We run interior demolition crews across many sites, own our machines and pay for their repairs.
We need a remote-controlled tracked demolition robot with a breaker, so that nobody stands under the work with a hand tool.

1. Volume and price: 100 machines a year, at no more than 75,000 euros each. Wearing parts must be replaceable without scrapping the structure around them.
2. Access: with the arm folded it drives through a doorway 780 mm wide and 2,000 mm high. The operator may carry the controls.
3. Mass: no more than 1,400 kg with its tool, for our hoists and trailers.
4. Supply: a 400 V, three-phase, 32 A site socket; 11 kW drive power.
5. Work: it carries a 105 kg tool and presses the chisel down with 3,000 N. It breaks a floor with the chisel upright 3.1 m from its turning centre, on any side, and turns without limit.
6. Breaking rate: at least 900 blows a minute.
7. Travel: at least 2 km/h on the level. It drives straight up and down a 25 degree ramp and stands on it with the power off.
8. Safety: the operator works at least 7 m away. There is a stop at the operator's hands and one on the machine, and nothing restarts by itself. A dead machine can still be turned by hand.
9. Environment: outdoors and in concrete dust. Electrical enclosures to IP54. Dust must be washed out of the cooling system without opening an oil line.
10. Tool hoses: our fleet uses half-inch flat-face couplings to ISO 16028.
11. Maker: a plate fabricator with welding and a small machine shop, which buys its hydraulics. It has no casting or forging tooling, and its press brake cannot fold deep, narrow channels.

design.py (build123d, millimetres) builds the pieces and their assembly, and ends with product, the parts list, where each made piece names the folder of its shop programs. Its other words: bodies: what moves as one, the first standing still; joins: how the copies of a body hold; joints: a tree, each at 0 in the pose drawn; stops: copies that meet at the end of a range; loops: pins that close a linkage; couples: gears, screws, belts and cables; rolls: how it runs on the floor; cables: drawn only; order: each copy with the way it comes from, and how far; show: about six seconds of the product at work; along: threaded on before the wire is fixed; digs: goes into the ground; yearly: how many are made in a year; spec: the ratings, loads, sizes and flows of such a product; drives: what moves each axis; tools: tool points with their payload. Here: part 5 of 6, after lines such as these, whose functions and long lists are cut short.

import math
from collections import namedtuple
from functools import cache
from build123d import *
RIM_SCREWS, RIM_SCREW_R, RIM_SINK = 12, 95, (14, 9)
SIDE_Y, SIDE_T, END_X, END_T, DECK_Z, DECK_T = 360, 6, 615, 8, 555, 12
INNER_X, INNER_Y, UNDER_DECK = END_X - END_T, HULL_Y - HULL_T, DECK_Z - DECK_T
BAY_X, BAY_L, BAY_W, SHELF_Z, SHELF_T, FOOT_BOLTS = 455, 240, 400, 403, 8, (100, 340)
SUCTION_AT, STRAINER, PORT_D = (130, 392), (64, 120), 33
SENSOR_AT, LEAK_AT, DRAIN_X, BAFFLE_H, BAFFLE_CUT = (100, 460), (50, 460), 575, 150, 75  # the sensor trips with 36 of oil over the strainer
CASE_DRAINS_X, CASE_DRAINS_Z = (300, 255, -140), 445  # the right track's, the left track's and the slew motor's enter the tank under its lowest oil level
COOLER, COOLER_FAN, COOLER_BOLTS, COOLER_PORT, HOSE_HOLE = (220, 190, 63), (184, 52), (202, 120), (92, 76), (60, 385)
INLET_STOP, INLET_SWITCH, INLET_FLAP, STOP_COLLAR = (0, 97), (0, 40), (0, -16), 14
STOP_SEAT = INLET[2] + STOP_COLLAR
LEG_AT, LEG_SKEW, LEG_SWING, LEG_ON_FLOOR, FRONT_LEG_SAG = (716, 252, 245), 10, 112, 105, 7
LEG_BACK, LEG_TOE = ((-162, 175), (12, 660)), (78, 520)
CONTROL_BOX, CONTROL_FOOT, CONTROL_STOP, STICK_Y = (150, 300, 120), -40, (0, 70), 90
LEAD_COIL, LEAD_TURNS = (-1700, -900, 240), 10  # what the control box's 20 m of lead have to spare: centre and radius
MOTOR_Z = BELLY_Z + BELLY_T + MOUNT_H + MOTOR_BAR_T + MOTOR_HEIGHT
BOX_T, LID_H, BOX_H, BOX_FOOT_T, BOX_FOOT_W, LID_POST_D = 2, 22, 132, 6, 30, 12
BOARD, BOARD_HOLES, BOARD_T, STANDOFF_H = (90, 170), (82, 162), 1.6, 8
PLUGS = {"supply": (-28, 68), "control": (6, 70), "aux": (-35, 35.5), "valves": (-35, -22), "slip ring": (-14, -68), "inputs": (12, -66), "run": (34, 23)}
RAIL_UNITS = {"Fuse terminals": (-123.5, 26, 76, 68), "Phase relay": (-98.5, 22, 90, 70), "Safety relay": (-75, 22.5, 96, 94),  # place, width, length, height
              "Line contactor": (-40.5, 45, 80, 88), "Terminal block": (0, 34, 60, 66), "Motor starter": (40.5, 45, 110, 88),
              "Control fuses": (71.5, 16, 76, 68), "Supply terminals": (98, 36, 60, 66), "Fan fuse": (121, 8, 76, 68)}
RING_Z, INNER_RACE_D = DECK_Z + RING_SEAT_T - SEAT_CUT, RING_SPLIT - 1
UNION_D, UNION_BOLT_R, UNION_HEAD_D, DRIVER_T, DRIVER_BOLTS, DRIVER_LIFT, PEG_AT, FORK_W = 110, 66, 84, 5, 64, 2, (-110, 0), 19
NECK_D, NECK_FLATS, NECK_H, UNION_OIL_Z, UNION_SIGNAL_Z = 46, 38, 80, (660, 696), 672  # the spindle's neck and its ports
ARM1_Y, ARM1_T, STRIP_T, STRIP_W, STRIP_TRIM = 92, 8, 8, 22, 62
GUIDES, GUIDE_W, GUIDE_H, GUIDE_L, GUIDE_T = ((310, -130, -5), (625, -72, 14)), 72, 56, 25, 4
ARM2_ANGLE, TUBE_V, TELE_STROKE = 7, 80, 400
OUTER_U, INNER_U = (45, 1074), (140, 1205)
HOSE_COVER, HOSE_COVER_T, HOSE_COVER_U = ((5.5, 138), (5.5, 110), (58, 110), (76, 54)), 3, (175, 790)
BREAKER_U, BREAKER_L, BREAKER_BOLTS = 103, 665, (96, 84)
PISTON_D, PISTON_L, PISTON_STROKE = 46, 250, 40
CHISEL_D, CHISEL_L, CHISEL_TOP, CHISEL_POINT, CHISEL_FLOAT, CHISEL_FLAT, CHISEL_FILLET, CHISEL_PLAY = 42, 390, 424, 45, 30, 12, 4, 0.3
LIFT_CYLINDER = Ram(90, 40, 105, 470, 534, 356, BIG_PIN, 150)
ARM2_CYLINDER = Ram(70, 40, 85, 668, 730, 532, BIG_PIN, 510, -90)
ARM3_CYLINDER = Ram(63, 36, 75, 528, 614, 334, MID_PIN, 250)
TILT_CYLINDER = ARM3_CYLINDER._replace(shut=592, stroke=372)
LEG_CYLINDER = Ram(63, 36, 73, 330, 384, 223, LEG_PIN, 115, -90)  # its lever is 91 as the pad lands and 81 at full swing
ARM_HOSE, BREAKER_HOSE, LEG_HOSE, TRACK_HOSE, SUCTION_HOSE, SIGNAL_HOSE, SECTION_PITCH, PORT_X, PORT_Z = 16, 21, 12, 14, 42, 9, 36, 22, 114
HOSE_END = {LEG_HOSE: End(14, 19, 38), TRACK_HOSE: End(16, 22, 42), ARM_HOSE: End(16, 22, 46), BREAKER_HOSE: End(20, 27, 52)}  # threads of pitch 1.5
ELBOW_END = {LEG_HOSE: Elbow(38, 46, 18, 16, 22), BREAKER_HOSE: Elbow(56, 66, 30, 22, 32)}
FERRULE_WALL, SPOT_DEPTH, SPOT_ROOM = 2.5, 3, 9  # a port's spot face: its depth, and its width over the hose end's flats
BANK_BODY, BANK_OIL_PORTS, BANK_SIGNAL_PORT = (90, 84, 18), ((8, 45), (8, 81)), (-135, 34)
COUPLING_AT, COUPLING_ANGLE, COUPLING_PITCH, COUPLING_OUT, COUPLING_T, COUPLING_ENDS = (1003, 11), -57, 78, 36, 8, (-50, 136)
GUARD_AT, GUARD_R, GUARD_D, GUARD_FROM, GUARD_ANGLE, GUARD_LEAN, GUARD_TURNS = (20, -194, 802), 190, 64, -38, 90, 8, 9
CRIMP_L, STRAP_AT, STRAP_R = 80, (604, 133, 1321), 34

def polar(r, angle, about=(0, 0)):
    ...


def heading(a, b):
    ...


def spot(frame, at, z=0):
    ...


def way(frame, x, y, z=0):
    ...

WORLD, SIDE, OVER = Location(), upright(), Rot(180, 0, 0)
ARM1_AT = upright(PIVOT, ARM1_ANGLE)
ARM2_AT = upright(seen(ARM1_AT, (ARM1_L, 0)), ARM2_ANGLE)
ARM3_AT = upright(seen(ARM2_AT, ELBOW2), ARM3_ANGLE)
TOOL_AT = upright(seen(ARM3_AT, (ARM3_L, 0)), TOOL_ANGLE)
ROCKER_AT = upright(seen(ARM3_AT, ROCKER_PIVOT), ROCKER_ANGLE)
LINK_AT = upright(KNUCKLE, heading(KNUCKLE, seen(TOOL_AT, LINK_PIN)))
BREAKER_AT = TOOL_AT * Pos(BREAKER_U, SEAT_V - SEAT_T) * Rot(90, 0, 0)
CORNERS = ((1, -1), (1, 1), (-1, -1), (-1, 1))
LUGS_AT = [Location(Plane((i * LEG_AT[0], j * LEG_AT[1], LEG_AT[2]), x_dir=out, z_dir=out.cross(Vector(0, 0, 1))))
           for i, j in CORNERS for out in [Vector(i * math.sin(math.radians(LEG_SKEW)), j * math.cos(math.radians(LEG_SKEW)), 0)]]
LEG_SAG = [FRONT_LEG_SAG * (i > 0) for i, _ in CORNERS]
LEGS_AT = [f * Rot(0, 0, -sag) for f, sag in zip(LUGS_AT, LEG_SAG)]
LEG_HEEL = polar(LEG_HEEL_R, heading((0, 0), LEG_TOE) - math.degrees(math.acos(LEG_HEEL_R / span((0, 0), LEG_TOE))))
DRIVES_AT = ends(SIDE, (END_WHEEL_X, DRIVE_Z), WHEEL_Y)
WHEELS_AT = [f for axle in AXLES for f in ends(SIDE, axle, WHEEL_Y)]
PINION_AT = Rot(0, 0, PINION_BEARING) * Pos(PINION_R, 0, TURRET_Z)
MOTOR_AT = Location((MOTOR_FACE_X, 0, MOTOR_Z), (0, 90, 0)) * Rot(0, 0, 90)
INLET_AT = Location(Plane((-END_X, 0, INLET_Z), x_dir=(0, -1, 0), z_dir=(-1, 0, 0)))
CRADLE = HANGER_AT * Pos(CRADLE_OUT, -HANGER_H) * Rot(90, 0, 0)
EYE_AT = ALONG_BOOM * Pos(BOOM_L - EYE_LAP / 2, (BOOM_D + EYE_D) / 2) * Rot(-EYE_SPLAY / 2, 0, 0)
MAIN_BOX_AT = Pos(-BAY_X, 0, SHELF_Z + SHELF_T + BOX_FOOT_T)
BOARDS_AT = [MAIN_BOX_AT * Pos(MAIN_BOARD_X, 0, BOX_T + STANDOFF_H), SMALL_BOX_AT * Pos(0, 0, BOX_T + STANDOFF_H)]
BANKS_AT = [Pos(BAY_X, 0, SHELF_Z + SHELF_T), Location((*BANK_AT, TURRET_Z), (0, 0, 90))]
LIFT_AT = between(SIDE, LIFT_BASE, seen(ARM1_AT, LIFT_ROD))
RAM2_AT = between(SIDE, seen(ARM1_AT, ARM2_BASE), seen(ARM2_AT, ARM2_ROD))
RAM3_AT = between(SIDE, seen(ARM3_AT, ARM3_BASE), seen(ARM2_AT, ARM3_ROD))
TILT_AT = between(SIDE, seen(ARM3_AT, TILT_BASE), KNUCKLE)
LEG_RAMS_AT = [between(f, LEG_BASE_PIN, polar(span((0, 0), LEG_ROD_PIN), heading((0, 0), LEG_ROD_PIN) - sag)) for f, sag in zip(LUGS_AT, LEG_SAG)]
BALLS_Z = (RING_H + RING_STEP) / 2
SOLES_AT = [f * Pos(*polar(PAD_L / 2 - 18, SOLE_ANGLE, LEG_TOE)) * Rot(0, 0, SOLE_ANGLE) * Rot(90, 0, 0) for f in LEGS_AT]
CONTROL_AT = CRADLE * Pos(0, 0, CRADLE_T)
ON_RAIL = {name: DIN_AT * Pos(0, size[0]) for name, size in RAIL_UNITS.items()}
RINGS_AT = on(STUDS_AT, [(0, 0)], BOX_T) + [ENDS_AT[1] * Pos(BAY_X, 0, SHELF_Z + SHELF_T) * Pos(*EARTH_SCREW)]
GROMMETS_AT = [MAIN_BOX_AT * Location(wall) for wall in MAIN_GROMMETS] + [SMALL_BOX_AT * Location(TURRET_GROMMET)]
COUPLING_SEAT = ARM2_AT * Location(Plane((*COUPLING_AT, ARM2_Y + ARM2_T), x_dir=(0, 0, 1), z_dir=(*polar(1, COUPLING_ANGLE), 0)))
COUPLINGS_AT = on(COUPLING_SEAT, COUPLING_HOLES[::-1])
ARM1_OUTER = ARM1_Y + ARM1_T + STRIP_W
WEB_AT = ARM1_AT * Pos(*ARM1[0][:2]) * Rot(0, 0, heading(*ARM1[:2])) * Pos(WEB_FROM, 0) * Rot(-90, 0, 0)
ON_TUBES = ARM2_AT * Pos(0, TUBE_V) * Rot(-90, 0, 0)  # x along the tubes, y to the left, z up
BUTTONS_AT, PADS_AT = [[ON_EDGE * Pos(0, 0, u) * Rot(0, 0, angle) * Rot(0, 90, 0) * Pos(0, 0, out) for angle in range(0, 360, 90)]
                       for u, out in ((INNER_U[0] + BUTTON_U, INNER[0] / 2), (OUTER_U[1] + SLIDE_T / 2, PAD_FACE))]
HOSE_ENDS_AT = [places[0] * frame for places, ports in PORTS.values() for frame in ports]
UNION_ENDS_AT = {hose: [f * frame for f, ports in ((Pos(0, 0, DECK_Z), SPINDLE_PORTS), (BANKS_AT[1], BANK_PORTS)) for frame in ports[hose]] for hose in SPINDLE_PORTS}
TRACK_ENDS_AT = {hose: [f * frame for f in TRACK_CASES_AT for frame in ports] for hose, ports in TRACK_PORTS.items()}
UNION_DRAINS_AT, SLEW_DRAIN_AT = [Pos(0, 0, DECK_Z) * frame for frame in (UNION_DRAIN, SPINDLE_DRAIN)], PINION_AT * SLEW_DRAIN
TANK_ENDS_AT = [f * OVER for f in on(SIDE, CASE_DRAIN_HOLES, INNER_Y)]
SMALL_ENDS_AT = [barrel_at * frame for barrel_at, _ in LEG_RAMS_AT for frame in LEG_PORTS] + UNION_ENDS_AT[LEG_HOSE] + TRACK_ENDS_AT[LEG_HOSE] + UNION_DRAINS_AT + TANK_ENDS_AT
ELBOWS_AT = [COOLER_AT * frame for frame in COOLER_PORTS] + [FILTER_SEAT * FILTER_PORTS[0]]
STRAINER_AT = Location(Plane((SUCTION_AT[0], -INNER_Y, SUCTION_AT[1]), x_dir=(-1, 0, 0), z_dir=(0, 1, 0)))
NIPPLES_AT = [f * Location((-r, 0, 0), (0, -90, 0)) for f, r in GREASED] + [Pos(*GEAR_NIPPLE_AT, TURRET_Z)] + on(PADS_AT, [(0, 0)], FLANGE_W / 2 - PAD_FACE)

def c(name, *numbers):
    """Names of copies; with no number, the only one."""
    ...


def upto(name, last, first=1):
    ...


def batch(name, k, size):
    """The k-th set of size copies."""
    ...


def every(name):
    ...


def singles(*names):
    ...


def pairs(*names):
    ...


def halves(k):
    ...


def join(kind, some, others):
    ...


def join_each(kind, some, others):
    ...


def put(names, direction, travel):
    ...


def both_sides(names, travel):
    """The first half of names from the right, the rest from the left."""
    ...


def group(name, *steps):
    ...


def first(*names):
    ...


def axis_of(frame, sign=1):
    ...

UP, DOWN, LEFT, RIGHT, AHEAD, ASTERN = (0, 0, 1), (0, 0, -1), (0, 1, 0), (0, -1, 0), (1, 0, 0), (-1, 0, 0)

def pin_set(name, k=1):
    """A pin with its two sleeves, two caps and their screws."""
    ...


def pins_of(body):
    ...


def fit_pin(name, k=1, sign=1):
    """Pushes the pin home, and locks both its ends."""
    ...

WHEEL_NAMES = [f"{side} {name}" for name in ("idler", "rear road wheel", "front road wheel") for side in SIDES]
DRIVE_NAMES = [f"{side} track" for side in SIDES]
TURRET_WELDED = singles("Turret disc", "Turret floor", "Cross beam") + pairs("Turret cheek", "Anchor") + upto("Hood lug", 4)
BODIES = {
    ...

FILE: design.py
    **{f"leg {k}": halves(k) + c("Sole", k) + c("Pad", k) + c("Pad backing", k) + batch("Pad screw, thread lock", k, 4) + batch("Leg strap", k, 2) + batch("Leg boss", k, 4) + pins_of(f"leg {k}") for k in range(1, 5)},
    **{f"leg {k} barrel": c("Leg cylinder", k) + batch("Small hose end", k, 2) for k in range(1, 5)},
    **{f"leg {k} rod": c("Leg cylinder rod", k) for k in range(1, 5)},
    "pump drive": singles("Motor rotor", "Coupling", "Pump shaft"),
    "turret": TURRET_WELDED + singles("Slew ring outer race", "Union spindle", "Union driver", "Slew motor", "Turret valve bank", "Turret box", "Turret lid", "Turret gasket", "Hood shell",
                                      "Left hood side", "Right hood side") + pairs("Hood panel", "Turret box end") + c("Lid post", 3, 4)
    + c("Grease nipple", 15) + c("Valve board", 2) + batch("Standoff", 2, 4) + batch("Board screw, thread lock", 2, 4)
    + batch("Bank screw", 2, 4) + batch("Lid screw, thread lock", 2, 2) + c("Cable grommet", 5) + c("Screw plug", 2) + upto("Clinch nut", 8) + pins_of("turret")
    + upto("Large hose end", 4) + c("Small hose end", 9, 10, 14) + c("Small elbow hose end")
    + [s for name in ("Outer race screw", "Side race screw", "Driver screw, thread lock", "Peg screw, thread lock", "Slew motor screw", "Turret box screw, thread lock", "Panel screw, thread lock", "Hood screw, thread lock") for s in every(name)],
    "pinion": singles("Slew motor shaft", "Pinion", "Pinion screw, thread lock") + c("Small cap", 25),
    "arm 1": upto("Arm 1 plate", 4) + upto("Arm 1 boss", 6) + upto("Hose guide", 4) + pairs("Front strip", "Rear strip", "Pivot boss", "Large bush")
    + singles("Arm 1 web", "Torque tube") + c("Grease nipple", 5, 6) + pins_of("arm 1"),
    "arm 2": singles("Outer tube", "Fin", "Tail bridge", "Tail cap", "Arm 2 hub", "Coupling bracket", "Collar flange", "Slide collar", "Pad plate", "Wiper", "Right hose cover", "Left hose cover", "Telescope cylinder")
    + pairs("Tail cheek", "Arm 2 lug", "Quick coupling") + batch("Hose end", 2, 2) + upto("Cover lug", 4) + c("Large bush", 3, 4) + upto("Wear pad", 4) + upto("Pad shim", 4) + c("Grease nipple", 7, 16, 17, 18, 19)
    + every("Collar screw") + every("Hose cover screw, thread lock") + pins_of("arm 2"),
    "telescope": singles("Inner tube", "Head end", "Telescope cylinder rod", "Rod screw") + pairs("Head plate", "Head ring") + upto("Slide button", 4) + upto("Button shim", 4) + pins_of("telescope"),
    "arm 3": singles("Arm 3 tube", "Arm 3 hub") + pairs("Elbow cheek", "Tip cheek", "Tip hub") + c("Large bush", 5, 6) + upto("Medium bush", 4) + upto("Grease nipple", 10, 8) + pins_of("arm 3"),
    "rocker": pairs("Rocker") + pins_of("rocker"),
    "link": pairs("Link plate") + c("Link web") + upto("Medium bush", 8, 5) + upto("Grease nipple", 14, 11),
    "tool": pairs("Holder plate", "Holder stay", "Bracket plate") + upto("Bracket boss", 4) + singles("Nose tube", "Breaker seat", "Breaker", "Retainer pin", "Keeper pin")
    + upto("Stay washer", 4) + every("Stay screw") + every("Breaker screw") + pins_of("tool"),
    "piston": c("Breaker piston"),
    "chisel": c("Chisel"),
    **{f"{name.lower()} barrel": c(f"{name} cylinder") + batch("Hose end", k, 2) for name, k in (("Lift", 5), ("Arm 2", 1), ("Arm 3", 3), ("Tilt", 4))},
    **{f"{name.lower()} rod": c(f"{name} cylinder rod") for name in ("Lift", "Arm 2", "Arm 3", "Tilt")},
}

# MAG fillet welds on the frames, oil-tight round the tank; TIG on the hood and the boxes.
# The pins are locked in their forks by their cap screws, which press the slit sleeves in between cone and hole.
CHASSIS_WALLS, FLOORS = singles("Right hull", "Left hull", "Right side", "Left side"), singles("Tank floor", "Sponson floor")
FORKS = {"Pivot pin": pairs("Turret cheek"), "Anchor pin": pairs("Anchor"), "Arm 1 pin": upto("Arm 1 boss", 6), "Arm 2 pin": pairs("Arm 2 lug", "Head ring"), "Tail pin": pairs("Tail cheek"),
         "Arm 3 pin": pairs("Tip cheek", "Elbow cheek"), "Linkage pin": pairs("Head plate", "Rocker", "Rocker", "Holder plate", "Holder plate"), "Bracket pin": 3 * pairs("Bracket plate"),
         "Leg pin": upto("Leg boss", 16), "Lug pin": [lug for k, (i, j) in enumerate(CORNERS, 1) for lug in (c("Inner lug", k) + c("Outer lug", k))[::-i * j]]}
JOINS = [
    *[j for name, forks in FORKS.items() for j in join_each("press", [s for k in range(len(forks) // 2) for s in pin_set(name, k + 1)[1:3]], forks)],
    *join("weld", singles("Deck", "End plate", "Rear plate"), CHASSIS_WALLS), *join("weld", ["Deck-1"], singles("End plate", "Rear plate") + upto("Cover post", 6)),
    *join("weld", c("Ring seat"), c("Deck")), *join("weld", pairs("Deck rib"), c("Deck") + CHASSIS_WALLS[:2]),
    *join_each("weld", 2 * FLOORS, CHASSIS_WALLS), *join("weld", FLOORS, singles("End plate", "Rear plate")),
    *join("weld", c("Tank baffle"), singles("Tank floor", "Right hull")), *join("weld", pairs("Shelf"), CHASSIS_WALLS[:2]),
    *join_each("weld", pairs("Belly rail", "Jack block"), 2 * CHASSIS_WALLS[:2]), *join_each("weld", pairs("Spine", "Leg shelf"), 2 * singles("End plate", "Rear plate")),
    *[j for k, end in enumerate(singles("End plate", "Rear plate"), 1) for j in join("weld", batch("End rib", k, 2), [end] + CHASSIS_WALLS[:2])],
    *join_each("weld", pairs("Spine"), pairs("Leg shelf")), *join("weld", c("Boom socket"), c("Spine", 2) + c("Leg shelf", 2)),
    *[j for k in range(1, 5) for j in join("weld", c("Inner lug", k) + c("Outer lug", k), c("Leg hub", k) + c("Spine", (k + 1) // 2) + c("Leg shelf", (k + 1) // 2))
      + [[*halves(k), "weld"]] + join_each("weld", 2 * halves(k), batch("Leg boss", k, 4))
      + join("weld", halves(k), c("Sole", k) + batch("Leg strap", k, 2)) + join("glue", c("Pad", k), c("Pad backing", k)) + join("press", c("Leg hub", k), batch("Small bush", k, 2))],
    *join_each("weld", 2 * upto("Leg gusset", 4), c("Inner lug", 1, 2, 4, 3) + 2 * c("End plate") + 2 * c("Rear plate")), *join("weld", c("Cable boom"), singles("Hanger", "Cable eye")),
    *join("weld", c("Hanger"), c("Cradle")),
    *[j for k in range(1, 7) for j in join("glue", c("Wheel", k), batch("Tyre", k, 2)) + join("press", c("Wheel", k), batch("Bearing outer ring", k, 2))],
    *join("weld", c("Main box"), pairs("Box foot", "Main box end", "Lid post")), *join("weld", c("Turret box"), pairs("Turret box end") + c("Lid post", 3, 4)),
    *join("press", c("Main box"), batch("Standoff", 1, 4)), *join("press", c("Turret box"), batch("Standoff", 2, 4)),
    *join_each("press", upto("Clinch nut", 8), 4 * c("Right hood side") + 4 * c("Left hood side")),
    *join("snap", c("DIN rail"), singles(*RAIL_UNITS)), *join_each("press", pairs("Earth stud"), singles("Main box", "Main lid")),
    *join_each("glue", singles("Main gasket", "Turret gasket"), singles("Main lid", "Turret lid")),
    *join("weld", c("Turret disc"), c("Turret floor") + pairs("Turret cheek", "Anchor") + c("Hood lug", 1, 3)), *join("weld", c("Turret floor"), pairs("Anchor") + c("Hood lug", 2, 4)),
    *join("weld", c("Cross beam"), c("Turret disc") + pairs("Turret cheek", "Anchor")),
    *join("weld", c("Hood shell"), singles("Left hood side", "Right hood side")),
    *[j for k in (1, 2) for j in join("weld", c("Arm 1 plate", k, k + 2), c("Front strip", k) + c("Rear strip", k) + c("Pivot boss", k) + c("Arm 1 boss", k, k + 2, k + 4))
      + join("weld", c("Arm 1 plate", k), singles("Arm 1 web", "Torque tube")) + join("weld", c("Arm 1 plate", k + 2), c("Hose guide", k, k + 2))],
    *join_each("press", upto("Large bush", 6), pairs("Pivot boss") + 2 * c("Arm 2 hub") + 2 * c("Arm 3 hub")),
    *join("weld", c("Outer tube"), singles("Fin", "Collar flange") + pairs("Tail cheek", "Arm 2 lug")), *join("weld", pairs("Tail cheek"), singles("Arm 2 hub", "Tail bridge")),
    *join("weld", c("Collar flange"), pairs("Arm 2 lug") + c("Slide collar")), *join("glue", c("Wiper"), c("Pad plate")),
    *join("weld", c("Fin"), upto("Cover lug", 4)), *join("weld", c("Tail cap"), singles("Outer tube", "Tail bridge")), *join("weld", c("Coupling bracket"), c("Arm 2 lug")),
    *join("weld", c("Inner tube"), c("Head end") + pairs("Head plate")), *join("weld", c("Head end"), pairs("Head plate")), *join_each("weld", pairs("Head plate"), pairs("Head ring")),
    *join("press", c("Inner tube"), upto("Slide button", 4)),
    *join("weld", c("Arm 3 tube"), pairs("Elbow cheek", "Tip cheek")), *join("weld", c("Arm 3 hub"), pairs("Elbow cheek")), *join("weld", pairs("Tip hub"), pairs("Tip cheek")),
    *join_each("press", upto("Medium bush", 8), c("Tip hub", 1, 1, 2, 2) + 2 * pairs("Link plate")), *join("weld", c("Link web"), pairs("Link plate")),
    *join("weld", pairs("Bracket plate"), singles("Nose tube", "Breaker seat")), *join_each("weld", upto("Bracket boss", 4), 2 * pairs("Bracket plate")),
    *join("press", c("Breaker"), c("Keeper pin")),  # it shuts the retainer pin in, and drifts out to change the chisel
]


def hinge(name, parent, frame, limits=None, sign=1, moves=None):
    return {"name": name, "type": "hinge", "on": parent, "moves": moves or name, "at": spot(frame, (0, 0)), "axis": axis_of(frame, sign), **({"range": limits} if limits else {})}


def ram_joints(name, parent, places, size):
    """A cylinder swings on its base pin, and its rod slides in it."""
    out = (places[1].position - places[0].position).length - size.shut
    return [hinge(f"{name} barrel", parent, places[0]),
            {"name": f"{name} rod", "type": "slide", "on": f"{name} barrel", "moves": f"{name} rod", "at": spot(places[1], (0, 0)), "axis": way(places[0], 1, 0),
             "range": [round(-out, 1), round(size.stroke - out, 1)]}]


def loop(a, b, frame):
    return {"between": [a, b], "at": spot(frame, (0, 0)), "axis": axis_of(frame)}


RAMS = [("lift", "turret", "arm 1", LIFT_AT, LIFT_CYLINDER), ("arm 2", "arm 1", "arm 2", RAM2_AT, ARM2_CYLINDER), ("arm 3", "arm 3", "telescope", RAM3_AT, ARM3_CYLINDER),
        ("tilt", "arm 3", "rocker", TILT_AT, TILT_CYLINDER), *[(f"leg {k}", "chassis", f"leg {k}", places, LEG_CYLINDER) for k, places in enumerate(LEG_RAMS_AT, 1)]]
JOINTS = [
    *[hinge(name, "chassis", f, sign=(-1, 1)[k % 2]) for k, (name, f) in enumerate(zip(DRIVE_NAMES + WHEEL_NAMES, DRIVES_AT + WHEELS_AT))],
    *[hinge(f"leg {k}", "chassis", f, [-sag, LEG_SWING - sag], -1) for k, (f, sag) in enumerate(zip(LUGS_AT, LEG_SAG), 1)],
    hinge("pump drive", "chassis", MOTOR_AT),
    hinge("slew", "chassis", Pos(0, 0, RING_Z + BALLS_Z), moves="turret"),
    hinge("pinion", "turret", PINION_AT),
    hinge("arm 1", "turret", ARM1_AT, [-95, 0]),
    {**hinge("arm 2", "arm 1", ARM2_AT, [0, 100]), "after": {"arm 1": -1}},  # its tail clears the hood once arm 1 is off its stop
    {"name": "telescope", "type": "slide", "on": "arm 2", "moves": "telescope", "at": spot(ARM2_AT, (OUTER_U[1], TUBE_V)), "axis": way(ARM2_AT, 1, 0), "range": [0, TELE_STROKE]},
    hinge("arm 3", "telescope", ARM3_AT, [-30, 80]),
    hinge("tool", "arm 3", TOOL_AT, [-28, 100]),
    hinge("rocker", "arm 3", ROCKER_AT),
    hinge("link", "rocker", LINK_AT),
    {"name": "hammer", "type": "slide", "on": "tool", "moves": "piston", "at": spot(BREAKER_AT, (0, 0), CHISEL_TOP), "axis": axis_of(BREAKER_AT, -1), "range": [0, PISTON_STROKE]},
    {"name": "chisel", "type": "slide", "on": "tool", "moves": "chisel", "at": spot(BREAKER_AT, (0, 0), BREAKER_L), "axis": axis_of(BREAKER_AT), "range": [-CHISEL_FLOAT, 0],
     "holds_by": "load"},
    *[j for name, parent, _, places, size in RAMS for j in ram_joints(name, parent, places, size)],
]


def drive(joint, by, rated, speed, brake=True):
    """Ratings at 180 bar or less; the port relief valves open at 210. A cylinder's brake is its load-holding valve."""
    return {"joint": joint, "by": by, "rated": rated, "peak": round(rated * 210 / 180), "speed": speed, "brake": brake}


def rams(name, k=1):
    return c(f"{name} cylinder", k) + c(f"{name} cylinder rod", k)


DRIVES = [
    *[drive(name, c("Track motor", k) + c("Track motor shaft", k), 500, 320) for k, name in enumerate(DRIVE_NAMES, 1)],
    *[drive(f"leg {k}", rams("Leg", k), 4400, 30) for k in range(1, 5)],  # with the pad on the floor
    {"joint": "pump drive", "by": singles("Motor", "Motor rotor"), "rated": 72, "peak": 180, "speed": 8760},
    drive("slew", singles("Slew motor", "Slew motor shaft"), 2000, 34),  # its own relief valves hold the peak
    drive("arm 1", rams("Lift"), 10500, 20),
    drive("arm 2", rams("Arm 2"), 12000, 25),
    drive("telescope", rams("Telescope"), 13500, 150),
    drive("arm 3", rams("Arm 3"), 6000, 30),
    drive("tool", rams("Tilt"), 4000, 50),  # from 0 upward; curled right in, the linkage gives 2250
    drive("hammer", singles("Breaker", "Breaker piston"), 3500, 9000, False),  # 140 J a blow
]


def leg_beam(end):
    """Welds the lugs of two outriggers to their spine and shelf."""
    legs = (2 * end - 1, 2 * end)
    return group(f"leg beam {end}", first(f"Leg shelf-{end}"), put(c("Spine", end), UP, 200), *[
        put(c("Inner lug", k), UP, 200) + put(c("Outer lug", k), UP, 200) + put(c("Leg hub", k), axis_of(LUGS_AT[k - 1]), 110) for k in legs],
        put(c("Leg gusset", *legs), UP, 200))


def from_below(parts, direction):
    """Up through the open belly, and then across to the hull's wall."""
    return [{"put": parts, "path": [[180 * v for v in direction], [0, 0, -450]]}]


def wheel_steps(k):
    out, back = axis_of(WHEELS_AT[k - 1]), axis_of(WHEELS_AT[k - 1], -1)
    inner, outer = [c("Bearing inner ring", n) + c("Bearing outer ring", n) for n in (2 * k - 1, 2 * k)]
    axle, clamps = (c("Idler axle", k), (2 * k - 1, 2 * k)) if k < 3 else (c("Axle", k - 2), (k + 2,))
    return (put(axle, out, 20) + from_below(c("Axle washer", *clamps), back) + from_below(c("Axle screw, thread lock", *clamps), back)
            + group(f"wheel {k}", first(f"Wheel-{k}"), put(c("Tyre", 2 * k - 1), back, 50), put(c("Tyre", 2 * k), out, 50), put(inner, back, 45),
                    put(c("Bearing spacer", k), out, 80), put(outer, out, 45))
            + put([f"@wheel {k}"], out, 130) + put(c("End washer", k), out, 30) + put(c("Wheel screw, thread lock", k), out, 40) + put(c("Wheel cap", k), out, 30)
            + put(batch("Wheel cap screw", k, 4), out, 40))


def drive_steps(k):
    out, back = axis_of(DRIVES_AT[k - 1]), axis_of(DRIVES_AT[k - 1], -1)
    return (put(c("Track motor", k) + c("Track motor shaft", k), out, 190) + put(batch("Track motor screw", k, 4), out, 40)
            + [{"put": batch("Track hose end", k, 2) + c("Small hose end", 10 + k), "path": [[0, 0, 20], [-120, 0, 0], [0, 0, -250]]}]
            + group(f"drive wheel {k}", first(f"Drive wheel-{k}"), *[put([copy], back, 50) for copy in batch("Sprocket", k, 2) + c("Drive rim", k)],
                    put(batch("Rim screw, thread lock", k, RIM_SCREWS), out, 100), put(c("Drive hub", k), out, 80), put(batch("Hub screw", k, 5), out, 50))
            + put([f"@drive wheel {k}"], out, 130) + put(c("Hub washer", k), out, 20) + put(c("Shaft screw, thread lock", k), out, 40))

def leg_steps(k):
    frame, (i, j) = LEGS_AT[k - 1], CORNERS[k - 1]
    sole = axis_of(SOLES_AT[k - 1])
    return (group(f"leg cylinder {k}", first(*rams("Leg", k)), put(batch("Small hose end", k, 2), way(LEG_RAMS_AT[k - 1][0], -1, 0), 15))
            + put([f"@leg cylinder {k}"], way(LEG_RAMS_AT[k - 1][0], 1, 0), 80) + fit_pin("Lug pin", k, i * j)
            + group(f"leg {k}", first(halves(k)[0]), put(halves(k)[1:], axis_of(frame, -1), 30), put(batch("Leg strap", k, 2), way(frame, 1, 0), 30),
                    put(batch("Leg boss", k, 4)[::2], axis_of(frame), 20), put(batch("Leg boss", k, 4)[1::2], axis_of(frame, -1), 20), put(c("Sole", k), sole, 30))
            + group(f"pad {k}", first(f"Pad backing-{k}"), put(c("Pad", k), sole, 30))
            + put([f"@leg {k}"], way(frame, *polar(1, heading(LEG_HEEL, LEG_TOE))), 600)
            + put([f"@pad {k}"], sole, 30) + [{"put": batch("Pad screw, thread lock", k, 4)[n::2], "path": [[-14 * v for v in sole], way(SOLES_AT[k - 1], 0, side)]} for n, side in enumerate((-60, 60))]
            + fit_pin("Leg pin", 2 * k - 1, i * j) + fit_pin("Leg pin", 2 * k, i * j))


def box_welds(k, name):
    return first(f"{name} box-1") + put(pairs(f"{name} box end"), UP, 140) + put(batch("Lid post", k, 2), UP, 140)


def earth_steps(k, inside):
    return put(c("Earth stud", k), [-v for v in inside], 20) + put(c("Ring terminal", k), inside, 20) + put(c("Earth nut", k), inside, 20)


def nipples(*numbers):
    return [s for k in numbers for s in put(c("Grease nipple", k), axis_of(NIPPLES_AT[k - 1]), 12)]


def board_steps(k):
    return put(c("Valve board", k), UP, 140) + put(batch("Board screw, thread lock", k, 4), UP, 140)


def lid_steps(k, name, *more):
    return (group(f"{name} lid", first(f"{name} lid-1"), put(c(f"{name} gasket"), DOWN, 30), *more) + put([f"@{name} lid"], UP, 60)
            + put(batch("Lid screw, thread lock", k, 2), UP, 30))


ALONG_2, ACROSS_2, BACK_2 = way(ARM2_AT, 1, 0), way(ARM2_AT, 0, 1), way(ARM2_AT, -1, 0)
TELESCOPE_DRAWN = singles("Inner tube", "Head end", "Pad plate", "Wiper") + pairs("Head plate", "Head ring") + upto("Slide button", 4) + upto("Button shim", 4)
ORDER = [
    # the chassis weldment
    *first("Deck-1"), *put(CHASSIS_WALLS[:2], DOWN, 50), *put(c("End plate"), AHEAD, 50), *put(c("Rear plate"), ASTERN, 50), *put(pairs("Shelf"), DOWN, 350),
    *put(pairs("Deck rib"), DOWN, 480), *put(c("End rib", 1, 3), DOWN, 270), *put(c("End rib", 2, 4), DOWN, 150), *put(c("Ring seat"), UP, 30),
    *both_sides(FLOORS, 150), *put(c("Tank baffle"), RIGHT, 150), *both_sides(CHASSIS_WALLS[2:], 30), *put(pairs("Belly rail"), DOWN, 30),
    *put(upto("Cover post", 6), UP, 30), *both_sides(pairs("Jack block"), 30),
    *leg_beam(1), *put(["@leg beam 1"], AHEAD, 50), *leg_beam(2), *put(["@leg beam 2"], ASTERN, 50), *put(c("Boom socket"), UP, 150),
    *[s for k, f in enumerate(LUGS_AT, 1) for n, sign in ((2 * k - 1, 1), (2 * k, -1)) for s in put(c("Small bush", n), axis_of(f, sign), 26)], *nipples(1, 2, 3, 4),
    # hydraulics and electrics in the hull
    *group("cooler", first("Grille-1"), put(c("Oil cooler"), RIGHT, 30), put(every("Cooler screw"), LEFT, 30), put(pairs("Elbow hose end"), RIGHT, 15)),
    *put(["@cooler"], LEFT, 150), *put(every("Grille screw, thread lock"), LEFT, 30),
    *put(c("Hose grommet", 1, 2, 5), AHEAD, 20), *put(c("Hose grommet", 3, 4), ASTERN, 20), *put(c("Filler cap"), UP, 110),
    *group("filter", first("Return filter-1"), put(c("Elbow hose end", 3), axis_of(ELBOWS_AT[2]), 15)), *put(["@filter"], UP, 190), *put(every("Filter screw"), UP, 60), *put(c("Screw plug"), DOWN, 20),
    *[s for name in ("Suction strainer", "Oil sensor", "Leak oil union") for s in from_below(c(name), LEFT)], *from_below(every("Strainer screw, thread sealant"), LEFT),
    *from_below(upto("Small hose end", 17, 15), LEFT),
    *[s for k, out in ((1, AHEAD), (2, ASTERN)) for s in put(c("Tank gasket", k), out, 20) + put(c("Tank cover", k), out, 20) + put(batch("Tank screw, thread sealant", k, 8), out, 20)],
    *from_below(c("Power supply"), RIGHT), *from_below(every("Supply screw, thread lock"), RIGHT),
    *put(c("Ring terminal", 3), UP, 160), *put(c("Earth screw"), UP, 160),
    *put(c("Chassis valve bank"), UP, 160), *put(batch("Bank screw", 1, 4), UP, 160),
    *group("main box", box_welds(1, "Main"), put(pairs("Box foot"), DOWN, 20), put(batch("Standoff", 1, 4), DOWN, 20), put(c("DIN rail"), UP, 140), put(every("Rail screw, thread lock"), UP, 140),
           put(singles(*RAIL_UNITS), UP, 140), put(c("Cable grommet", 1), ASTERN, 20), put(c("Cable grommet", 2, 3, 4), AHEAD, 20), earth_steps(1, UP), board_steps(1)),
    *put(["@main box"], UP, 160), *put(every("Box screw, thread lock"), UP, 160), *put(c("Supply inlet"), ASTERN, 30), *put(every("Inlet screw, thread lock"), ASTERN, 40),
    *put(singles("Stop button", "Main switch"), ASTERN, 40),
    *put(singles("Rotary union", "Union spindle"), UP, 150), *put(every("Union screw"), UP, 40), {"put": c("Small hose end", 13), "path": [[-30, 0, 0], [0, 0, -500]]},
    # running gear
    *[s for k in range(1, 7) for s in wheel_steps(k)], *[s for k in (1, 2) for s in drive_steps(k)],
    *[s for k in (1, 2) for s in group(f"jack {k}", first(f"Jack screw-{k}"), put(c("Lock nut", k), ASTERN, 70)) + put([f"@jack {k}"], AHEAD, 80)],
    {"put": pairs("Track"), "in_place": "wound"},  # endless: levered over the wheels with the idlers slid forward, then tensioned
    *group("power pack", first("Motor-1", "Motor rotor-1"), put(c("Coupling"), AHEAD, 90), put(c("Bell housing"), AHEAD, 160),
           [{"put": c("Bell screw", *two), "path": [[-32, 0, 0], [0, j * 100, 0]]} for j, two in ((1, (1, 4)), (-1, (2, 3)))],
           put(singles("Pump", "Pump shaft"), AHEAD, 70), put(every("Pump screw"), AHEAD, 40), put(pairs("Motor bar"), DOWN, 20), put(every("Motor foot screw"), DOWN, 50),
           put(upto("Motor foot nut", 4), UP, 16), put(upto("Motor mount", 4), DOWN, 20), put(every("Mount head screw"), UP, 30), put(c("Belly plate"), DOWN, 150), put(every("Mount foot screw, thread lock"), DOWN, 30)),
    *put(["@power pack"], DOWN, 360), *put(c("Belly hatch"), DOWN, 130), *put(every("Belly screw, thread lock"), DOWN, 30),
    *lid_steps(1, "Main", earth_steps(2, DOWN)), *put(c("Cover"), UP, 70), *both_sides(pairs("Rear cover"), 360), *put(every("Cover screw, thread lock"), UP, 30),
    *[s for k in range(1, 5) for s in leg_steps(k)],
    # turret
    *put(singles("Slew ring inner race", "Slew ring outer race"), UP, 160), *put(every("Inner race screw"), UP, 70),
    *group("turret", first("Turret disc-1"), put(c("Turret floor"), ASTERN, 50), put(c("Cross beam"), UP, 50), put(TURRET_WELDED[3:], UP, 120), nipples(15)),
    *put(["@turret"], UP, 160), *put(every("Outer race screw") + every("Side race screw"), UP, 60), *put(c("Screw plug", 2), UP, 30),
    *group("slew drive", first("Slew motor-1", "Slew motor shaft-1"), put(c("Pinion"), DOWN, 50), put(c("Small cap", 25), DOWN, 20), put(c("Pinion screw, thread lock"), DOWN, 30)),
    *put(["@slew drive"], UP, 120), *put(every("Slew motor screw"), UP, 40), *put(c("Small elbow hose end"), axis_of(SLEW_DRAIN_AT), 15),
    *put(every("Peg screw, thread lock"), UP, 30), *put(c("Union driver"), UP, 120), *put(every("Driver screw, thread lock"), UP, 30),
    *put(pairs("Large hose end"), LEFT, 70), *put(c("Small hose end", 9), ASTERN, 15), *put(c("Small hose end", 14), RIGHT, 70),
    *put(rams("Lift"), UP, 120), *fit_pin("Anchor pin"), *put(batch("Hose end", 5, 2), RIGHT, 15),
    *group("turret bank", first("Turret valve bank-1"), put(c("Large hose end", 3, 4), AHEAD, 15), put(c("Small hose end", 10), RIGHT, 15)), *put(["@turret bank"], UP, 50), *put(batch("Bank screw", 2, 4), UP, 30),
    *group("turret box", box_welds(2, "Turret"), put(batch("Standoff", 2, 4), DOWN, 20), put(c("Cable grommet", 5), AHEAD, 20)), *put(["@turret box"], UP, 50), *put(every("Turret box screw, thread lock"), UP, 80),
    *board_steps(2), *lid_steps(2, "Turret"),
    *group("hood", first("Hood shell-1"), both_sides(singles("Right hood side", "Left hood side"), 30), both_sides(batch("Clinch nut", 2, 4) + batch("Clinch nut", 1, 4), 10),
           both_sides(pairs("Hood panel"), 20), both_sides(every("Panel screw, thread lock"), 20)),
    *put(["@hood"], UP, 350), *both_sides(every("Hood screw, thread lock"), 30),
    # arms
    *group("arm 1", first("Torque tube-1"), both_sides(c("Arm 1 plate", 1, 2), 30), put(c("Arm 1 web"), axis_of(WEB_AT, -1), 30), both_sides(pairs("Front strip"), 30),
           both_sides(pairs("Rear strip"), 30), both_sides(c("Arm 1 plate", 3, 4), 30), both_sides(pairs("Pivot boss"), 50), both_sides(c("Arm 1 boss", 1, 3, 5, 2, 4, 6), 50),
           both_sides(c("Hose guide", 1, 3, 2, 4), 30), both_sides(pairs("Large bush"), 45), nipples(5, 6)),
    *put(["@arm 1"], way(SIDE, *polar(1, 60)), 300), *fit_pin("Pivot pin"), *fit_pin("Arm 1 pin", 1),
    *put(rams("Arm 2"), way(RAM2_AT[0], 0, 1), 200), *fit_pin("Arm 1 pin", 2),
    *group("arm 2", first("Outer tube-1"), put(c("Collar flange"), ALONG_2, 30), put(c("Slide collar"), ALONG_2, 30), put(c("Fin"), ACROSS_2, 30), both_sides(upto("Cover lug", 4), 30), both_sides(pairs("Tail cheek"), 30),
           both_sides(pairs("Arm 2 lug"), 30), put(c("Coupling bracket"), RIGHT, 30), put(c("Arm 2 hub"), RIGHT, 180), put(c("Tail bridge"), BACK_2, 120), put(c("Tail cap"), BACK_2, 120), both_sides(c("Large bush", 3, 4), 45),
           nipples(7, 16, 17, 18, 19)),
    *put(["@arm 2"], ACROSS_2, 200), *fit_pin("Arm 1 pin", 3), *fit_pin("Arm 2 pin", 1), *put(rams("Telescope"), BACK_2, 1300), *fit_pin("Tail pin"),
    *group("telescope", first("Inner tube-1"), put(c("Head end"), ALONG_2, 30), both_sides(pairs("Head plate"), 30), both_sides(pairs("Head ring"), 30),
           put(c("Wiper"), BACK_2, 1000), put(c("Pad plate"), BACK_2, 1000),
           *[put(c(piece, k), axis_of(f), 20) for k, f in enumerate(BUTTONS_AT, 1) for piece in ("Button shim", "Slide button")]),
    *put(["@telescope"], ALONG_2, 1100),
    *[{**put(upto(piece, 4), ALONG_2, 30)[0], "aside": {copy: way(ARM2_AT, 100, 0) for copy in TELESCOPE_DRAWN}} for piece in ("Pad shim", "Wear pad")], *put(every("Collar screw"), ALONG_2, 22),
    *put(c("Rod screw"), ALONG_2, 60),
    *put(singles("Right hose cover", "Left hose cover"), ACROSS_2, 100), *put(every("Hose cover screw, thread lock"), ACROSS_2, 30),
    *group("arm 3", first("Arm 3 tube-1"), both_sides(c("Elbow cheek", 1) + c("Tip cheek", 1) + c("Elbow cheek", 2) + c("Tip cheek", 2), 30),
           put(c("Arm 3 hub") + pairs("Tip hub"), RIGHT, 120), both_sides(c("Large bush", 5, 6), 45), both_sides(c("Medium bush", 1, 3, 2, 4), 30), nipples(8, 9, 10)),
    *put(["@arm 3"], way(ARM3_AT, 0, 1), 200), *fit_pin("Arm 2 pin", 2),
    *put(rams("Arm 3"), way(ARM3_AT, 0, -1), 150), *fit_pin("Arm 3 pin", 1), *fit_pin("Linkage pin", 1), *put(rams("Tilt"), way(ARM3_AT, 0, 1), 150), *fit_pin("Arm 3 pin", 2),
    # linkage and breaker
    *group("link", first("Link web-1"), both_sides(pairs("Link plate"), 30), both_sides(c("Medium bush", 5, 7, 6, 8), 30), nipples(11, 12, 13, 14)),
    *put(["@link"], way(LINK_AT, 0, 1), 120), *both_sides(pairs("Rocker"), 30), *fit_pin("Linkage pin", 2), *fit_pin("Linkage pin", 3),
    *put(c("Holder plate", 1), RIGHT, 30), *put(pairs("Holder stay"), LEFT, 130), *put(c("Holder plate", 2), LEFT, 30), *both_sides(upto("Stay washer", 4), 20), *both_sides(every("Stay screw"), 45),
    *fit_pin("Linkage pin", 4), *fit_pin("Linkage pin", 5),
    *group("breaker", first("Breaker seat-1"), put(c("Bracket plate", 1), RIGHT, 30), put(c("Nose tube"), LEFT, 30), put(c("Bracket plate", 2), LEFT, 30),
           put(upto("Bracket boss", 4), axis_of(BREAKER_AT, -1), 80), put(singles("Breaker", "Breaker piston"), axis_of(BREAKER_AT), 300),
           put(every("Breaker screw"), axis_of(BREAKER_AT, -1), 60), put(c("Chisel"), axis_of(BREAKER_AT), 250), put(c("Retainer pin"), way(BREAKER_AT, 0, 1), 100),
           put(c("Keeper pin"), way(BREAKER_AT, 1, 0), 80)),
    *put(["@breaker"], axis_of(BREAKER_AT), 100), *[s for k in (1, 2, 3) for s in fit_pin("Bracket pin", k)],
    *put(pairs("Quick coupling"), axis_of(COUPLING_SEAT), 70), *[s for k, f in enumerate(HOSE_ENDS_AT[:8:2], 1) for s in put(batch("Hose end", k, 2), axis_of(f), 15)],
    # cable boom
    *group("boom", first("Cable boom-1"), put(c("Hanger"), axis_of(CRADLE), 30), put(c("Cradle"), axis_of(CRADLE), 30), put(c("Cable eye"), way(EYE_AT, 0, 1), 30)), *put(["@boom"], UP, 100),
    *put(c("Boom screw"), RIGHT, 60), *put(c("Boom nut"), LEFT, 20),
    *put(c("Control box"), way(CRADLE, 1, 0), 200), *put(pairs("Wing screw"), axis_of(CRADLE, -1), 20), *put(c("Stop button", 2), way(CRADLE, 1, 0), 40),
]


# ---------------------------------------------------------------- hoses and cables
def tangents(points):
    steps = [Vector(b) - Vector(a) for a, b in zip(points, points[1:])]
    return [v.normalized() for v in (steps[0], *[a / a.length ** 2 + b / b.length ** 2 for a, b in zip(steps, steps[1:])], steps[-1])]


def cable(d, *stations, finish="black rubber"):
    """A station is a point, or a point with its direction; it rides on the body that was named last before it."""
    marks = []
    for station in stations:
        if isinstance(station, str):
            body = station
        else:
            marks.append((body, *station) if len(station) == 2 else (body, station, None))
    smooth = tangents([point for _, point, _ in marks])
    return {"d": d, "finish": finish, "through": [[b, [round(v, 1) for v in p], [round(v, 3) for v in given or t]] for (b, p, given), t in zip(marks, smooth)]}


def local(frame, *points):
    return [spot(frame, p[:2], p[2]) for p in points]


def port(at, direction, frame=WORLD):
    """The station where a line leaves a fitting or passes a wall."""
    return spot(frame, at[:2], at[2]), way(frame, *Vector(direction).normalized())


def into(station):
    return station[0], tuple(-v for v in station[1])


def strand(core, across, out):
    """One hose of a bundle; at the core's last point, across is along y."""
    side, points = Vector(0, 1, 0), []
    for p, t in list(zip(core, tangents(core)))[::-1]:
        side = (side - t * side.dot(t)).normalized()
        points.append(tuple(Vector(p) + side * across + t.cross(side) * out))
    return points[::-1]


def arch(start, x, y):
    """Up from a port and over in a half circle, to come down at x, y."""
    reach = Vector(x, y, start[0][2]) - Vector(start[0])
    frame = Location(Plane(Vector(start[0]) + reach / 2, x_dir=-reach, z_dir=Vector(UP).cross(reach)))
    return [start, *[port((*polar(reach.length / 2, angle), 0), (*polar(1, angle + 90), 0), frame) for angle in range(45, 181, 45)]]


def bent(r, *points):
    """Straight runs between points, rounded to the radius r at each corner; the stations of the bends."""
    stations = []
    for a, b, c in zip(*[map(Vector, points[k:]) for k in range(3)]):
        u, v = (b - a).normalized(), (c - b).normalized()
        half = math.radians(u.get_angle(v)) / 2
        stations += [(b - u * r * math.tan(half), u), (b + (v - u).normalized() * r * (1 / math.cos(half) - 1), (u + v).normalized()), (b + v * r * math.tan(half), v)]
    return [(tuple(p), tuple(t)) for p, t in stations]


def bank_port(bank, section, side):
    return port((side * PORT_X, section * SECTION_PITCH, PORT_Z), UP, BANKS_AT[bank])


def bank_side(j, level):
    """In each end plate of the chassis bank, from below: pressure, load signal, return."""
    return port((-BANK_BODY[0] / 2, j * (3 * SECTION_PITCH + 10), 33 + 27 * level), ASTERN, BANKS_AT[0])


def hose_start(frame, hose):
    return port((0, 0, HOSE_END[hose].length), UP, frame)


def hose_end(k):
    return into(hose_start(HOSE_ENDS_AT[k - 1], ARM_HOSE))


def elbow_tip(frame, hose):
    return port((ELBOW_END[hose].leg, 0, ELBOW_END[hose].reach), AHEAD, frame)


def elbow_start(k):
    return elbow_tip(ELBOWS_AT[k - 1], BREAKER_HOSE)


def coil(x, y, r, turns, d):
    """A lead's spare length, laid down clockwise from its -y side, turn upon turn."""
    return [port((*polar(r, -90 - angle, (x, y)), 7 + (d + 1) * angle / 360), (*polar(1, 180 - angle), 0)) for angle in range(0, 360 * turns + 91, 90)]


def plug(board, name):
    return port((*PLUGS[name], BOARD_T + 10), UP, BOARDS_AT[board])


def terminal(name, end, y=0, z=None):
    """On a rail unit's shoulder, or at the height z on its end face."""
    _, _, length, height = RAIL_UNITS[name]
    return port((end * length / 2, y, z), (end, 0, 0), ON_RAIL[name]) if z else port((end * (length / 2 - 11), y, height - 19), UP, ON_RAIL[name])


def grommet_way(k, x, y):
    return port((x, y, -BOX_T / 2), UP, GROMMETS_AT[k])


def ring_end(k):
    return port((15, 0, 2.9), AHEAD, RINGS_AT[k])


def boxed(*points):
    return local(MAIN_BOX_AT, *points)


def leg_hose(k, side):
    """From the chassis bank down behind or before its shelf, through the end plate, and into a loop between the lugs that gives the cylinder its swing."""
    i, j = CORNERS[k - 1]
    lane = 6.5 * side
    if i > 0:
        x, y = 562, HOSE_HOLE[0] - lane
        inside = [port((x, j * y, 431), DOWN), port((x + 13.5, j * y, 398.5), (1, 0, -1))]
    else:
        x, y = 348, 31 - lane
        inside = [(u, j * (v - lane), z) for u, v, z in ((334, 40, 450), (270, 60, 404), (120, 96, 400), (-110, 112, 400), (-330, 72, 390))]
    r, lugs = (85 + lane) / 2, LUGS_AT[k - 1]
    outside = [port((-191 - lane, 126, i * j * (lane - 14)), (0.1, -1, i * j), lugs),
               *[port((*polar(r, angle, (-104 - r, 84)), i * j * lane), (*polar(1, angle + 90), 0), lugs) for angle in range(180, 361, 45)]]
    return cable(LEG_HOSE, "chassis", *arch(bank_port(0, j * (1 + i / 2), i * side), x, j * y), *inside,
                 port((i * (END_X - END_T / 2), j * (HOSE_HOLE[0] - lane), HOSE_HOLE[1]), (i, 0, 0)), *outside,
                 f"leg {k} barrel", into(hose_start(SMALL_ENDS_AT[2 * k - 1 - (i * j * side < 0)], LEG_HOSE)))


def track_hose(j, side):
    """From the chassis bank down behind or before its shelf, and under it into the motor."""
    over = arch(bank_port(0, j * 2.5, side), BAY_X + side * 114, j * 2.5 * SECTION_PITCH)
    end = into(hose_start(TRACK_ENDS_AT[TRACK_HOSE][j + 1 + (side > 0)], TRACK_HOSE))
    return cable(TRACK_HOSE, "chassis", *over, *bent(70, over[-1][0], (BAY_X + side * 110, j * 86, 400), (*end[0][:2], 275), end[0]), end)


def drain_hose(body, start, end, *corners, r=45):
    """Leak oil from the station start, round corners, into the hose end at end."""
    tip = into(hose_start(end, LEG_HOSE))
    return cable(LEG_HOSE, body, start, *bent(r, start[0], *corners, tip[0]), tip)


def track_drain(k, *across):
    """Up from the motor's case, astern under the shelf, and up again into the tank."""
    start, x = hose_start(TRACK_ENDS_AT[LEG_HOSE][k], LEG_HOSE), CASE_DRAINS_X[k]
    return drain_hose("chassis", start, TANK_ENDS_AT[k], (*start[0][:2], 280), *across, (x, -125, 330), (x, -125, CASE_DRAINS_Z))


def slew_drains():
    """Down from the motor's case and through the anchor's window into the union's spindle; from the union's body over the leads into the tank."""
    motor, union, x = elbow_tip(SLEW_DRAIN_AT, LEG_HOSE), hose_start(UNION_DRAINS_AT[0], LEG_HOSE), CASE_DRAINS_X[2]
    high, low = UNION_OIL_Z[1], union[0][2]
    return [drain_hose("turret", motor, UNION_DRAINS_AT[1], (*motor[0][:2], high), (0, -85, high)),
            drain_hose("chassis", union, TANK_ENDS_AT[2], (x, 0, low), (x, -95, low), (x, -145, CASE_DRAINS_Z))]


def lift_hose(side, k, r=60):
    """Up from the turret bank, over the barrel, and in a half turn back into its right flank: the loop gives the cylinder its swing."""
    start, end = bank_port(1, 3, side), hose_end(k)
    x, y, z = end[0]
    top, out = z + 2 * r + 10, y - r - 10
    run = bent(r, start[0], (*start[0][:2], top), (x, out, top), (x, out, z), end[0])
    return cable(ARM_HOSE, "turret", start, *run[:3], "lift barrel", *run[3:], end)


def in_guide(k, side):
    u, v, angle = GUIDES[k]
    return local(ARM1_AT * Pos(u, v, -side * (ARM1_OUTER + ARM1_T + GUIDE_H / 2 - 2)) * Rot(0, 0, angle), (-14, 0, 0), (14, 0, 0))


def under_cover(y, z):
    return [port((u, y, z), AHEAD, ON_TUBES) for u in HOSE_COVER_U]


def on_guard(angle):
    return port((*polar(GUARD_R, angle), 0), (*polar(1, angle + 90), 0), Location(GUARD_AT, (90 - GUARD_LEAN, 0, GUARD_FROM)))


GUARD = [on_guard(angle) for angle in range(0, GUARD_ANGLE + 1, 30)]
LEFT_CORE = [(-150, 214, 826), (-70, 212, 752), (20, 212, 688), (130, 212, 676), (226, 206, 724), (238, 184, 836), (150, 160, 922), *in_guide(0, 1), (-80, 156, 1078), *in_guide(1, 1)]
RIGHT_CORE = [(-214, 10, 908), (-184, -120, 888), (-128, -210, 818), (-56, -236, 738), (18, -232, 684), (100, -214, 664),
              *[point for point, _ in GUARD], *in_guide(0, -1), (-84, -158, 1080), *in_guide(1, -1)]


def left_hose(section, across, out, *rest):
    """From the turret bank round the pivot and up the left of arm 1."""
    run, start = strand(LEFT_CORE, 8.5 * across, 17 * out), bank_port(1, section, across)
    crest = (start[0][0] + 44, start[0][1] + 22, 840 + 14 * section)
    return cable(ARM_HOSE, "turret", start, crest, *run[:4], "arm 1", *run[4:], *rest)


def right_hose(d, section, across, out, *rest):
    """From the turret bank over the foot of the lift cylinder, round the slew motor, through the guard and up the right of arm 1."""
    run, start = strand(RIGHT_CORE, 11 * across, 9.5 * out), bank_port(1, section, -across)
    x, y, _ = start[0]
    return cable(d, "turret", start, (x, y - 46, 830 - 8 * across), *run[:6], "arm 1", *run[6:], *rest)


def arm_3_hose(section, across, out, lane, *rest):
    """Over the elbow, under the left cover, and on into a hanging loop that gives the telescope its stroke."""
    y, z = lane
    return left_hose(section, across, out, (-326 - 16 * out, 156 + 8.5 * across, 1182 - 10 * out), "arm 2", (-398 - 18 * out, 136 + 8.5 * across, 1284 - 8 * out),
                     (-382 - 8 * out, 58 + y, 1282 + z), *under_cover(y, z), (470, 66 + y, 1362 + z), (610, 96 + y, 1240 + z), *rest)


def breaker_hoses(k, side, lane, *loop):
    """The robot's own hose up to the quick coupling, and the breaker's from there, whose loop lasts for the telescope out with arm 3 and the tool raised."""
    y, z = lane
    elbow = [(-380, -164 + 11 * side, 1144), (-496, -164 + 11 * side, 1220), (-496, -110 + 11 * side, 1334 + 12 * side), (-390, y - 26, 1296 + z)]
    top, bottom = [port((0, 0, along), UP, COUPLINGS_AT[k]) for along in COUPLING_ENDS]
    crimp = port((0, -6, COUPLING_ENDS[1] + CRIMP_L), (0, -0.2, 1), COUPLINGS_AT[k])
    return [right_hose(BREAKER_HOSE, -2, side, 1, elbow[0], "arm 2", *elbow[1:], *under_cover(y, z), (470 - 46 * k, -88 - 6 * k, 1452 - 40 * k), top),
            cable(BREAKER_HOSE, "arm 2", bottom, crimp, *loop, "tool", into(port((-92, side * 34, 60), ASTERN, BREAKER_AT))),
            cable(BREAKER_HOSE + 2 * FERRULE_WALL, "arm 2", bottom, crimp, finish="zinc steel")]  # its crimped end


# The hoses slide in their guides and under the covers, and draw on their loops as the arm moves.
HOSES = [
    # suction, pressure to the chassis bank, pressure and return between it and the rotary union, return through the cooler to the filter; the pump's leak oil; the load signal.
    # The cooler's two hoses and its fan's lead lie slack in the left sponson, and let it come 200 out of its window.
    cable(SUCTION_HOSE, "chassis", port((0, -34, 35), RIGHT, STRAINER_AT), port((SUCTION_AT[0], -58, MOTOR_Z - 20), LEFT)),
    cable(BREAKER_HOSE, "chassis", port((150, 58, MOTOR_Z), LEFT), (172, 162, 314), (252, 162, 424), into(bank_side(1, 0))),
    *[cable(BREAKER_HOSE, "chassis", bank_side(-1, level), (330, -110, z + 6 + 8 * level), (185, -24, z - 4 * level), port((UNION_D / 2, 0, z), ASTERN)) for level, z in ((0, 436), (2, 472))],
    cable(BREAKER_HOSE, "chassis", bank_side(1, 2), *bent(75, bank_side(1, 2)[0], (290, 118, 498), (250, 322, 480), (20, 326, 510), (20, 326, 342), (330, 241, 358), elbow_start(1)[0]), into(elbow_start(1))),
    cable(BREAKER_HOSE, "chassis", elbow_start(2), (280, 244, 515), (129, 243, 445), (-33, 256, 356), (-189, 293, 381), (-293, 199, 429), (-296, 27, 416), (-257, -152, 434), into(elbow_start(3))),
    cable(LEG_HOSE, "chassis", port((76, 0, MOTOR_Z + 70), UP), (66, -40, 410), (52, -120, 454), port((LEAK_AT[0], 24 - INNER_Y, LEAK_AT[1]), RIGHT)),
    cable(SIGNAL_HOSE, "chassis", port((225, 30, MOTOR_Z + 85), AHEAD), (281, 60, 380), (326, 96, 458), into(bank_side(1, 1))),
    cable(SIGNAL_HOSE, "chassis", bank_side(-1, 1), (330, -136, 466), (185, -66, 464), (100, -40, 492), port((UNION_D / 2, 0, 504), (-1, 0.5, 0))),
    *[track_hose(j, side) for j in (-1, 1) for side in (-1, 1)],
    # the three brake motors' case drains, each straight to the tank, free of the return line's back pressure; the slew motor's by the rotary union's fourth way
    track_drain(0), track_drain(1, (310, 140, 300)), *slew_drains(),
    *[leg_hose(k, side) for k in range(1, 5) for side in (-1, 1)],
    # rotary union to the turret bank; from it to slew motor, lift cylinder and telescope
    *[cable(BREAKER_HOSE, "turret", hose_start(spindle, BREAKER_HOSE), port((0, 95, z + 1), (0, 1, 0.09)), port((-21, 147, z + 11), (-1, 1, 0.26)), into(hose_start(bank, BREAKER_HOSE)))
      for z, spindle, bank in zip(UNION_OIL_Z, UNION_ENDS_AT[BREAKER_HOSE], UNION_ENDS_AT[BREAKER_HOSE][2:])],
    cable(LEG_HOSE, "turret", hose_start(SMALL_ENDS_AT[8], LEG_HOSE), (-112, 23, 664), into(hose_start(SMALL_ENDS_AT[9], LEG_HOSE))),
    cable(LEG_HOSE, "turret", bank_port(1, -3, -1), (-139, 144, 824), (-40, 131, 813), (-59, 94, 721), (-114, 77, 692), (-156, -56, 683), (-161, -110, 693), into(port((40, -28, 71), RIGHT, PINION_AT))),
    cable(LEG_HOSE, "turret", bank_port(1, -3, 1), (-126, 184, 802), (-64, 164, 795), (-48, 117, 715), (-98, 67, 686), (-137, -40, 676), (-151, -127, 722), into(port((40, -28, 99), RIGHT, PINION_AT))),
    lift_hose(-1, 9), lift_hose(1, 10),
    *[left_hose(2, side, 1, (-360, 164 + 9 * side, 1116), (-490, 166 + 9 * side, 1136), "arm 2", (-548 - 10 * side, 172 + 10 * side, 1196 + 12 * side),
                hose_end(4 if side > 0 else 3)) for side in (-1, 1)],
    # tilt and arm 3 cylinders
    arm_3_hose(1, -1, 0, (18, 84), (640, 108, 1150), "telescope", (596, 100, 860), (600, 100, 640), (716, 102, 596), "arm 3", (860, 82, 760), (908, 78, 1030), (962, 72, 1200),
               "tilt barrel", hose_end(7)),
    arm_3_hose(1, 1, 0, (36, 84), (706, 132, 1110), "telescope", (700, 118, 860), (764, 112, 720), (870, 104, 790), "arm 3", (916, 98, 1010), (984, 80, 1180),
               "tilt barrel", hose_end(8)),
    arm_3_hose(0, -1, -1, (38, 64), (672, 70, 1000), "telescope", (730, 60, 640), (850, 60, 380), (1020, 62, 260), "arm 3", (1130, 64, 440), (1066, 66, 660), (1022, 62, 830),
               "arm 3 barrel", hose_end(6)),
    arm_3_hose(0, 1, -1, (56, 62), (690, 90, 1000), "telescope", (752, 78, 640), (880, 80, 390), (1080, 82, 290), "arm 3", (1176, 82, 520), (1084, 72, 770),
               "arm 3 barrel", hose_end(5)),
    # arm 2 cylinder and breaker
    *[right_hose(ARM_HOSE, -1, side, -1, (-360, -160 + 11 * side, 1164), (-490, -204 + 9 * side, 1216), (-520 + 6 * side, -160 + 11 * side, 1336), (-400, -140 + 9 * side, 1428 - 12 * side),
                 (-160, -134, 1392 - 14 * side), (60, -132, 1352 - 18 * side), (262 - 18 * side, -100 + 8 * side, 1312 - 14 * side),
                 "arm 2 barrel", hose_end(1 if side > 0 else 2)) for side in (-1, 1)],
    *breaker_hoses(0, 1, (-24, 82), (780, -114, 1086), "telescope", (790, -116, 820), (784, -96, 420), (870, -40, 170), "arm 3", (1050, -20, 110), (1190, -60, 320), (1216, -66, 660), (1300, -40, 750)),
    *breaker_hoses(1, -1, (-47, 63), (720, -124, 1056), "telescope", (784, -56, 730), (850, 110, 440), "arm 3", (910, 260, 150), (1060, 280, 140), (1176, 150, 540), (1300, 44, 744)),
    # the spiral guard round the right bundle, turn by turn
    *[cable(GUARD_D, "arm 1", *[on_guard(GUARD_ANGLE * (k + part) / GUARD_TURNS) for part in (0, 0.9)], finish="#f2cb2a plastic") for k in range(GUARD_TURNS)],
    # the strap round the left bundle, where it leaves arm 2
    cable(9, "arm 2", *[port((*polar(STRAP_R, angle), 0), (*polar(1, angle + 90), 0), Location(STRAP_AT, (0, -35, 0))) for angle in range(0, 361, 45)], finish="black plastic"),
]

# Rails: 400 V 3-phase 32 A from the site's supply, through the main switch and the inlet's residual current breaker to the terminal block;
#   fuses of 2 A guard phase relay and power supply. That hangs on the hull's wall, outside the main box, which is left with 21 W of loss and runs 13 K over the hull's air.
#   24 V 13 A from it feeds the supply terminals, and leaves them only through a fuse: one of 6 A for the safety relay's three contacts and all that they switch,
#   one of 2 A for the trip chain and both boards' logic, and one of 5 A for the cooler's fan, 3.8 A. The turret's two live cores and their ways in the slip ring lie behind the first two.
# Earth: from the inlet to the chassis' screw, and by the terminal block to the motor, the power supply and the studs of main box and lid.
# Motor 11 kW, 21 A: line contactor and motor starter in series, by a cable of 4 x 4 mm2 with the thermistor's pair.
# Stop: each button's two break contacts lie in the safety relay's two channels, which pass no board; a short between the channels, or from one to 24 V or ground, trips it.
#   Its first contact feeds both contactors' coils; the second the main board's solenoids and the dump valve; the third the turret board's.
#   It comes on only by the start button, and only while the mirror contacts show both contactors open. So a stop cuts motor, pressure and every solenoid.
# Trip chain: the safety relay's own 24 V comes through the starter's overload and thermistor contact, the main board's run permit ("run") and the phase relay, in series.
#   Any of them drops it, and it stays off when they close again: nothing restarts without the start button.
#   The board opens its contact on low or hot oil, on the motor stop button and when the control box falls silent, and lights the box's lamps.
# Main valve board: 24 V and switched 24 V ("supply"); 12 solenoids of 0.7 A for tracks and legs ("valves"), the dump valve ("aux"),
#   oil sensor and the phase relay's second contact ("inputs"), control box on RS-485 with 24 V fused at 0.5 A ("control").
# Turret valve board: 24 V and switched 24 V ("supply") and RS-485 ("slip ring") through the slip ring; 12 solenoids of 0.7 A for slew, arms, telescope and tool ("valves"),
#   and one for the breaker ("aux"). It is the same board, and its other three plugs stay empty. The pump's flow serves four spools at a time, 2.8 A.
# Every solenoid is switched on its live side and returns to 0 V, which is bonded to the frame: a core that touches the frame moves nothing.
# Track and slew brakes are sprung on. In each motor a shuttle valve lets the brake go with the oil of whichever working line drives, and a counterbalance valve keeps that pressure up
#   under an overrunning load. With the spool centred both lines are open to the return, and the brake vents to the motor's case, which has its own drain hose to the tank.
# The cylinders hold by their valves. The operator steers by eye: there are no encoders.
EARTH = "#8fb52a plastic"
WIRES = [
    cable(22, "chassis", port((-20, 153, 40), (0, 1, 0), INLET_AT), (-682, 38, 690), (-750, 84, 700), (-806, 120, 620), (-822, 128, 440), (-834, 136, 180), (-900, 160, 26), (-1060, 140, 12),
          (-1230, -40, 12), (-1260, -270, 12), (-1180, -460, 12), (-1250, -680, 12), finish="#e3bd2d rubber"),

    cable(11, "chassis", port((26, 145, 40), (0, 1, 0), INLET_AT), (-680, -10, 664), (-742, 50, 676), (-802, 100, 610), (-822, 108, 440), (-834, 116, 180), (-900, 136, 24), (-1050, 116, 7),
          (-1200, -50, 7), (-1230, -270, 7), (-1150, -470, 7), (-1230, -720, 7), (-1330, -950, 7), (-1480, -1110, 7),
          *coil(*LEAD_COIL, LEAD_TURNS, 11), port((-1950, -780, 124), (0, 1, -0.4)), port((-1780, -580, 12), AHEAD), (-1500, -480, 10), (-1280, -330, 90), (-1110, -290, 250), (-1030, -250, 400),
          into(port((CONTROL_FOOT, -100, 90), ASTERN, CONTROL_AT))),
    cable(24, "chassis", port((60, -120, 120), UP, CONTROL_AT), (-1216, -344, 440), (-1268, -352, 260), (-1340, -376, 100), (-1410, -350, 30), (-1436, -270, 26), (-1396, -196, 90), (-1342, -156, 240), (-1310, -124, 420),
          into(port((60, 120, 120), UP, CONTROL_AT)), finish="black fabric"),  # the flat shoulder strap
    cable(4, "chassis", *[port((*INLET_STOP, STOP_SEAT - z), DOWN, INLET_AT) for z in (30, 40)]),  # the stop buttons' leads, into their boxes
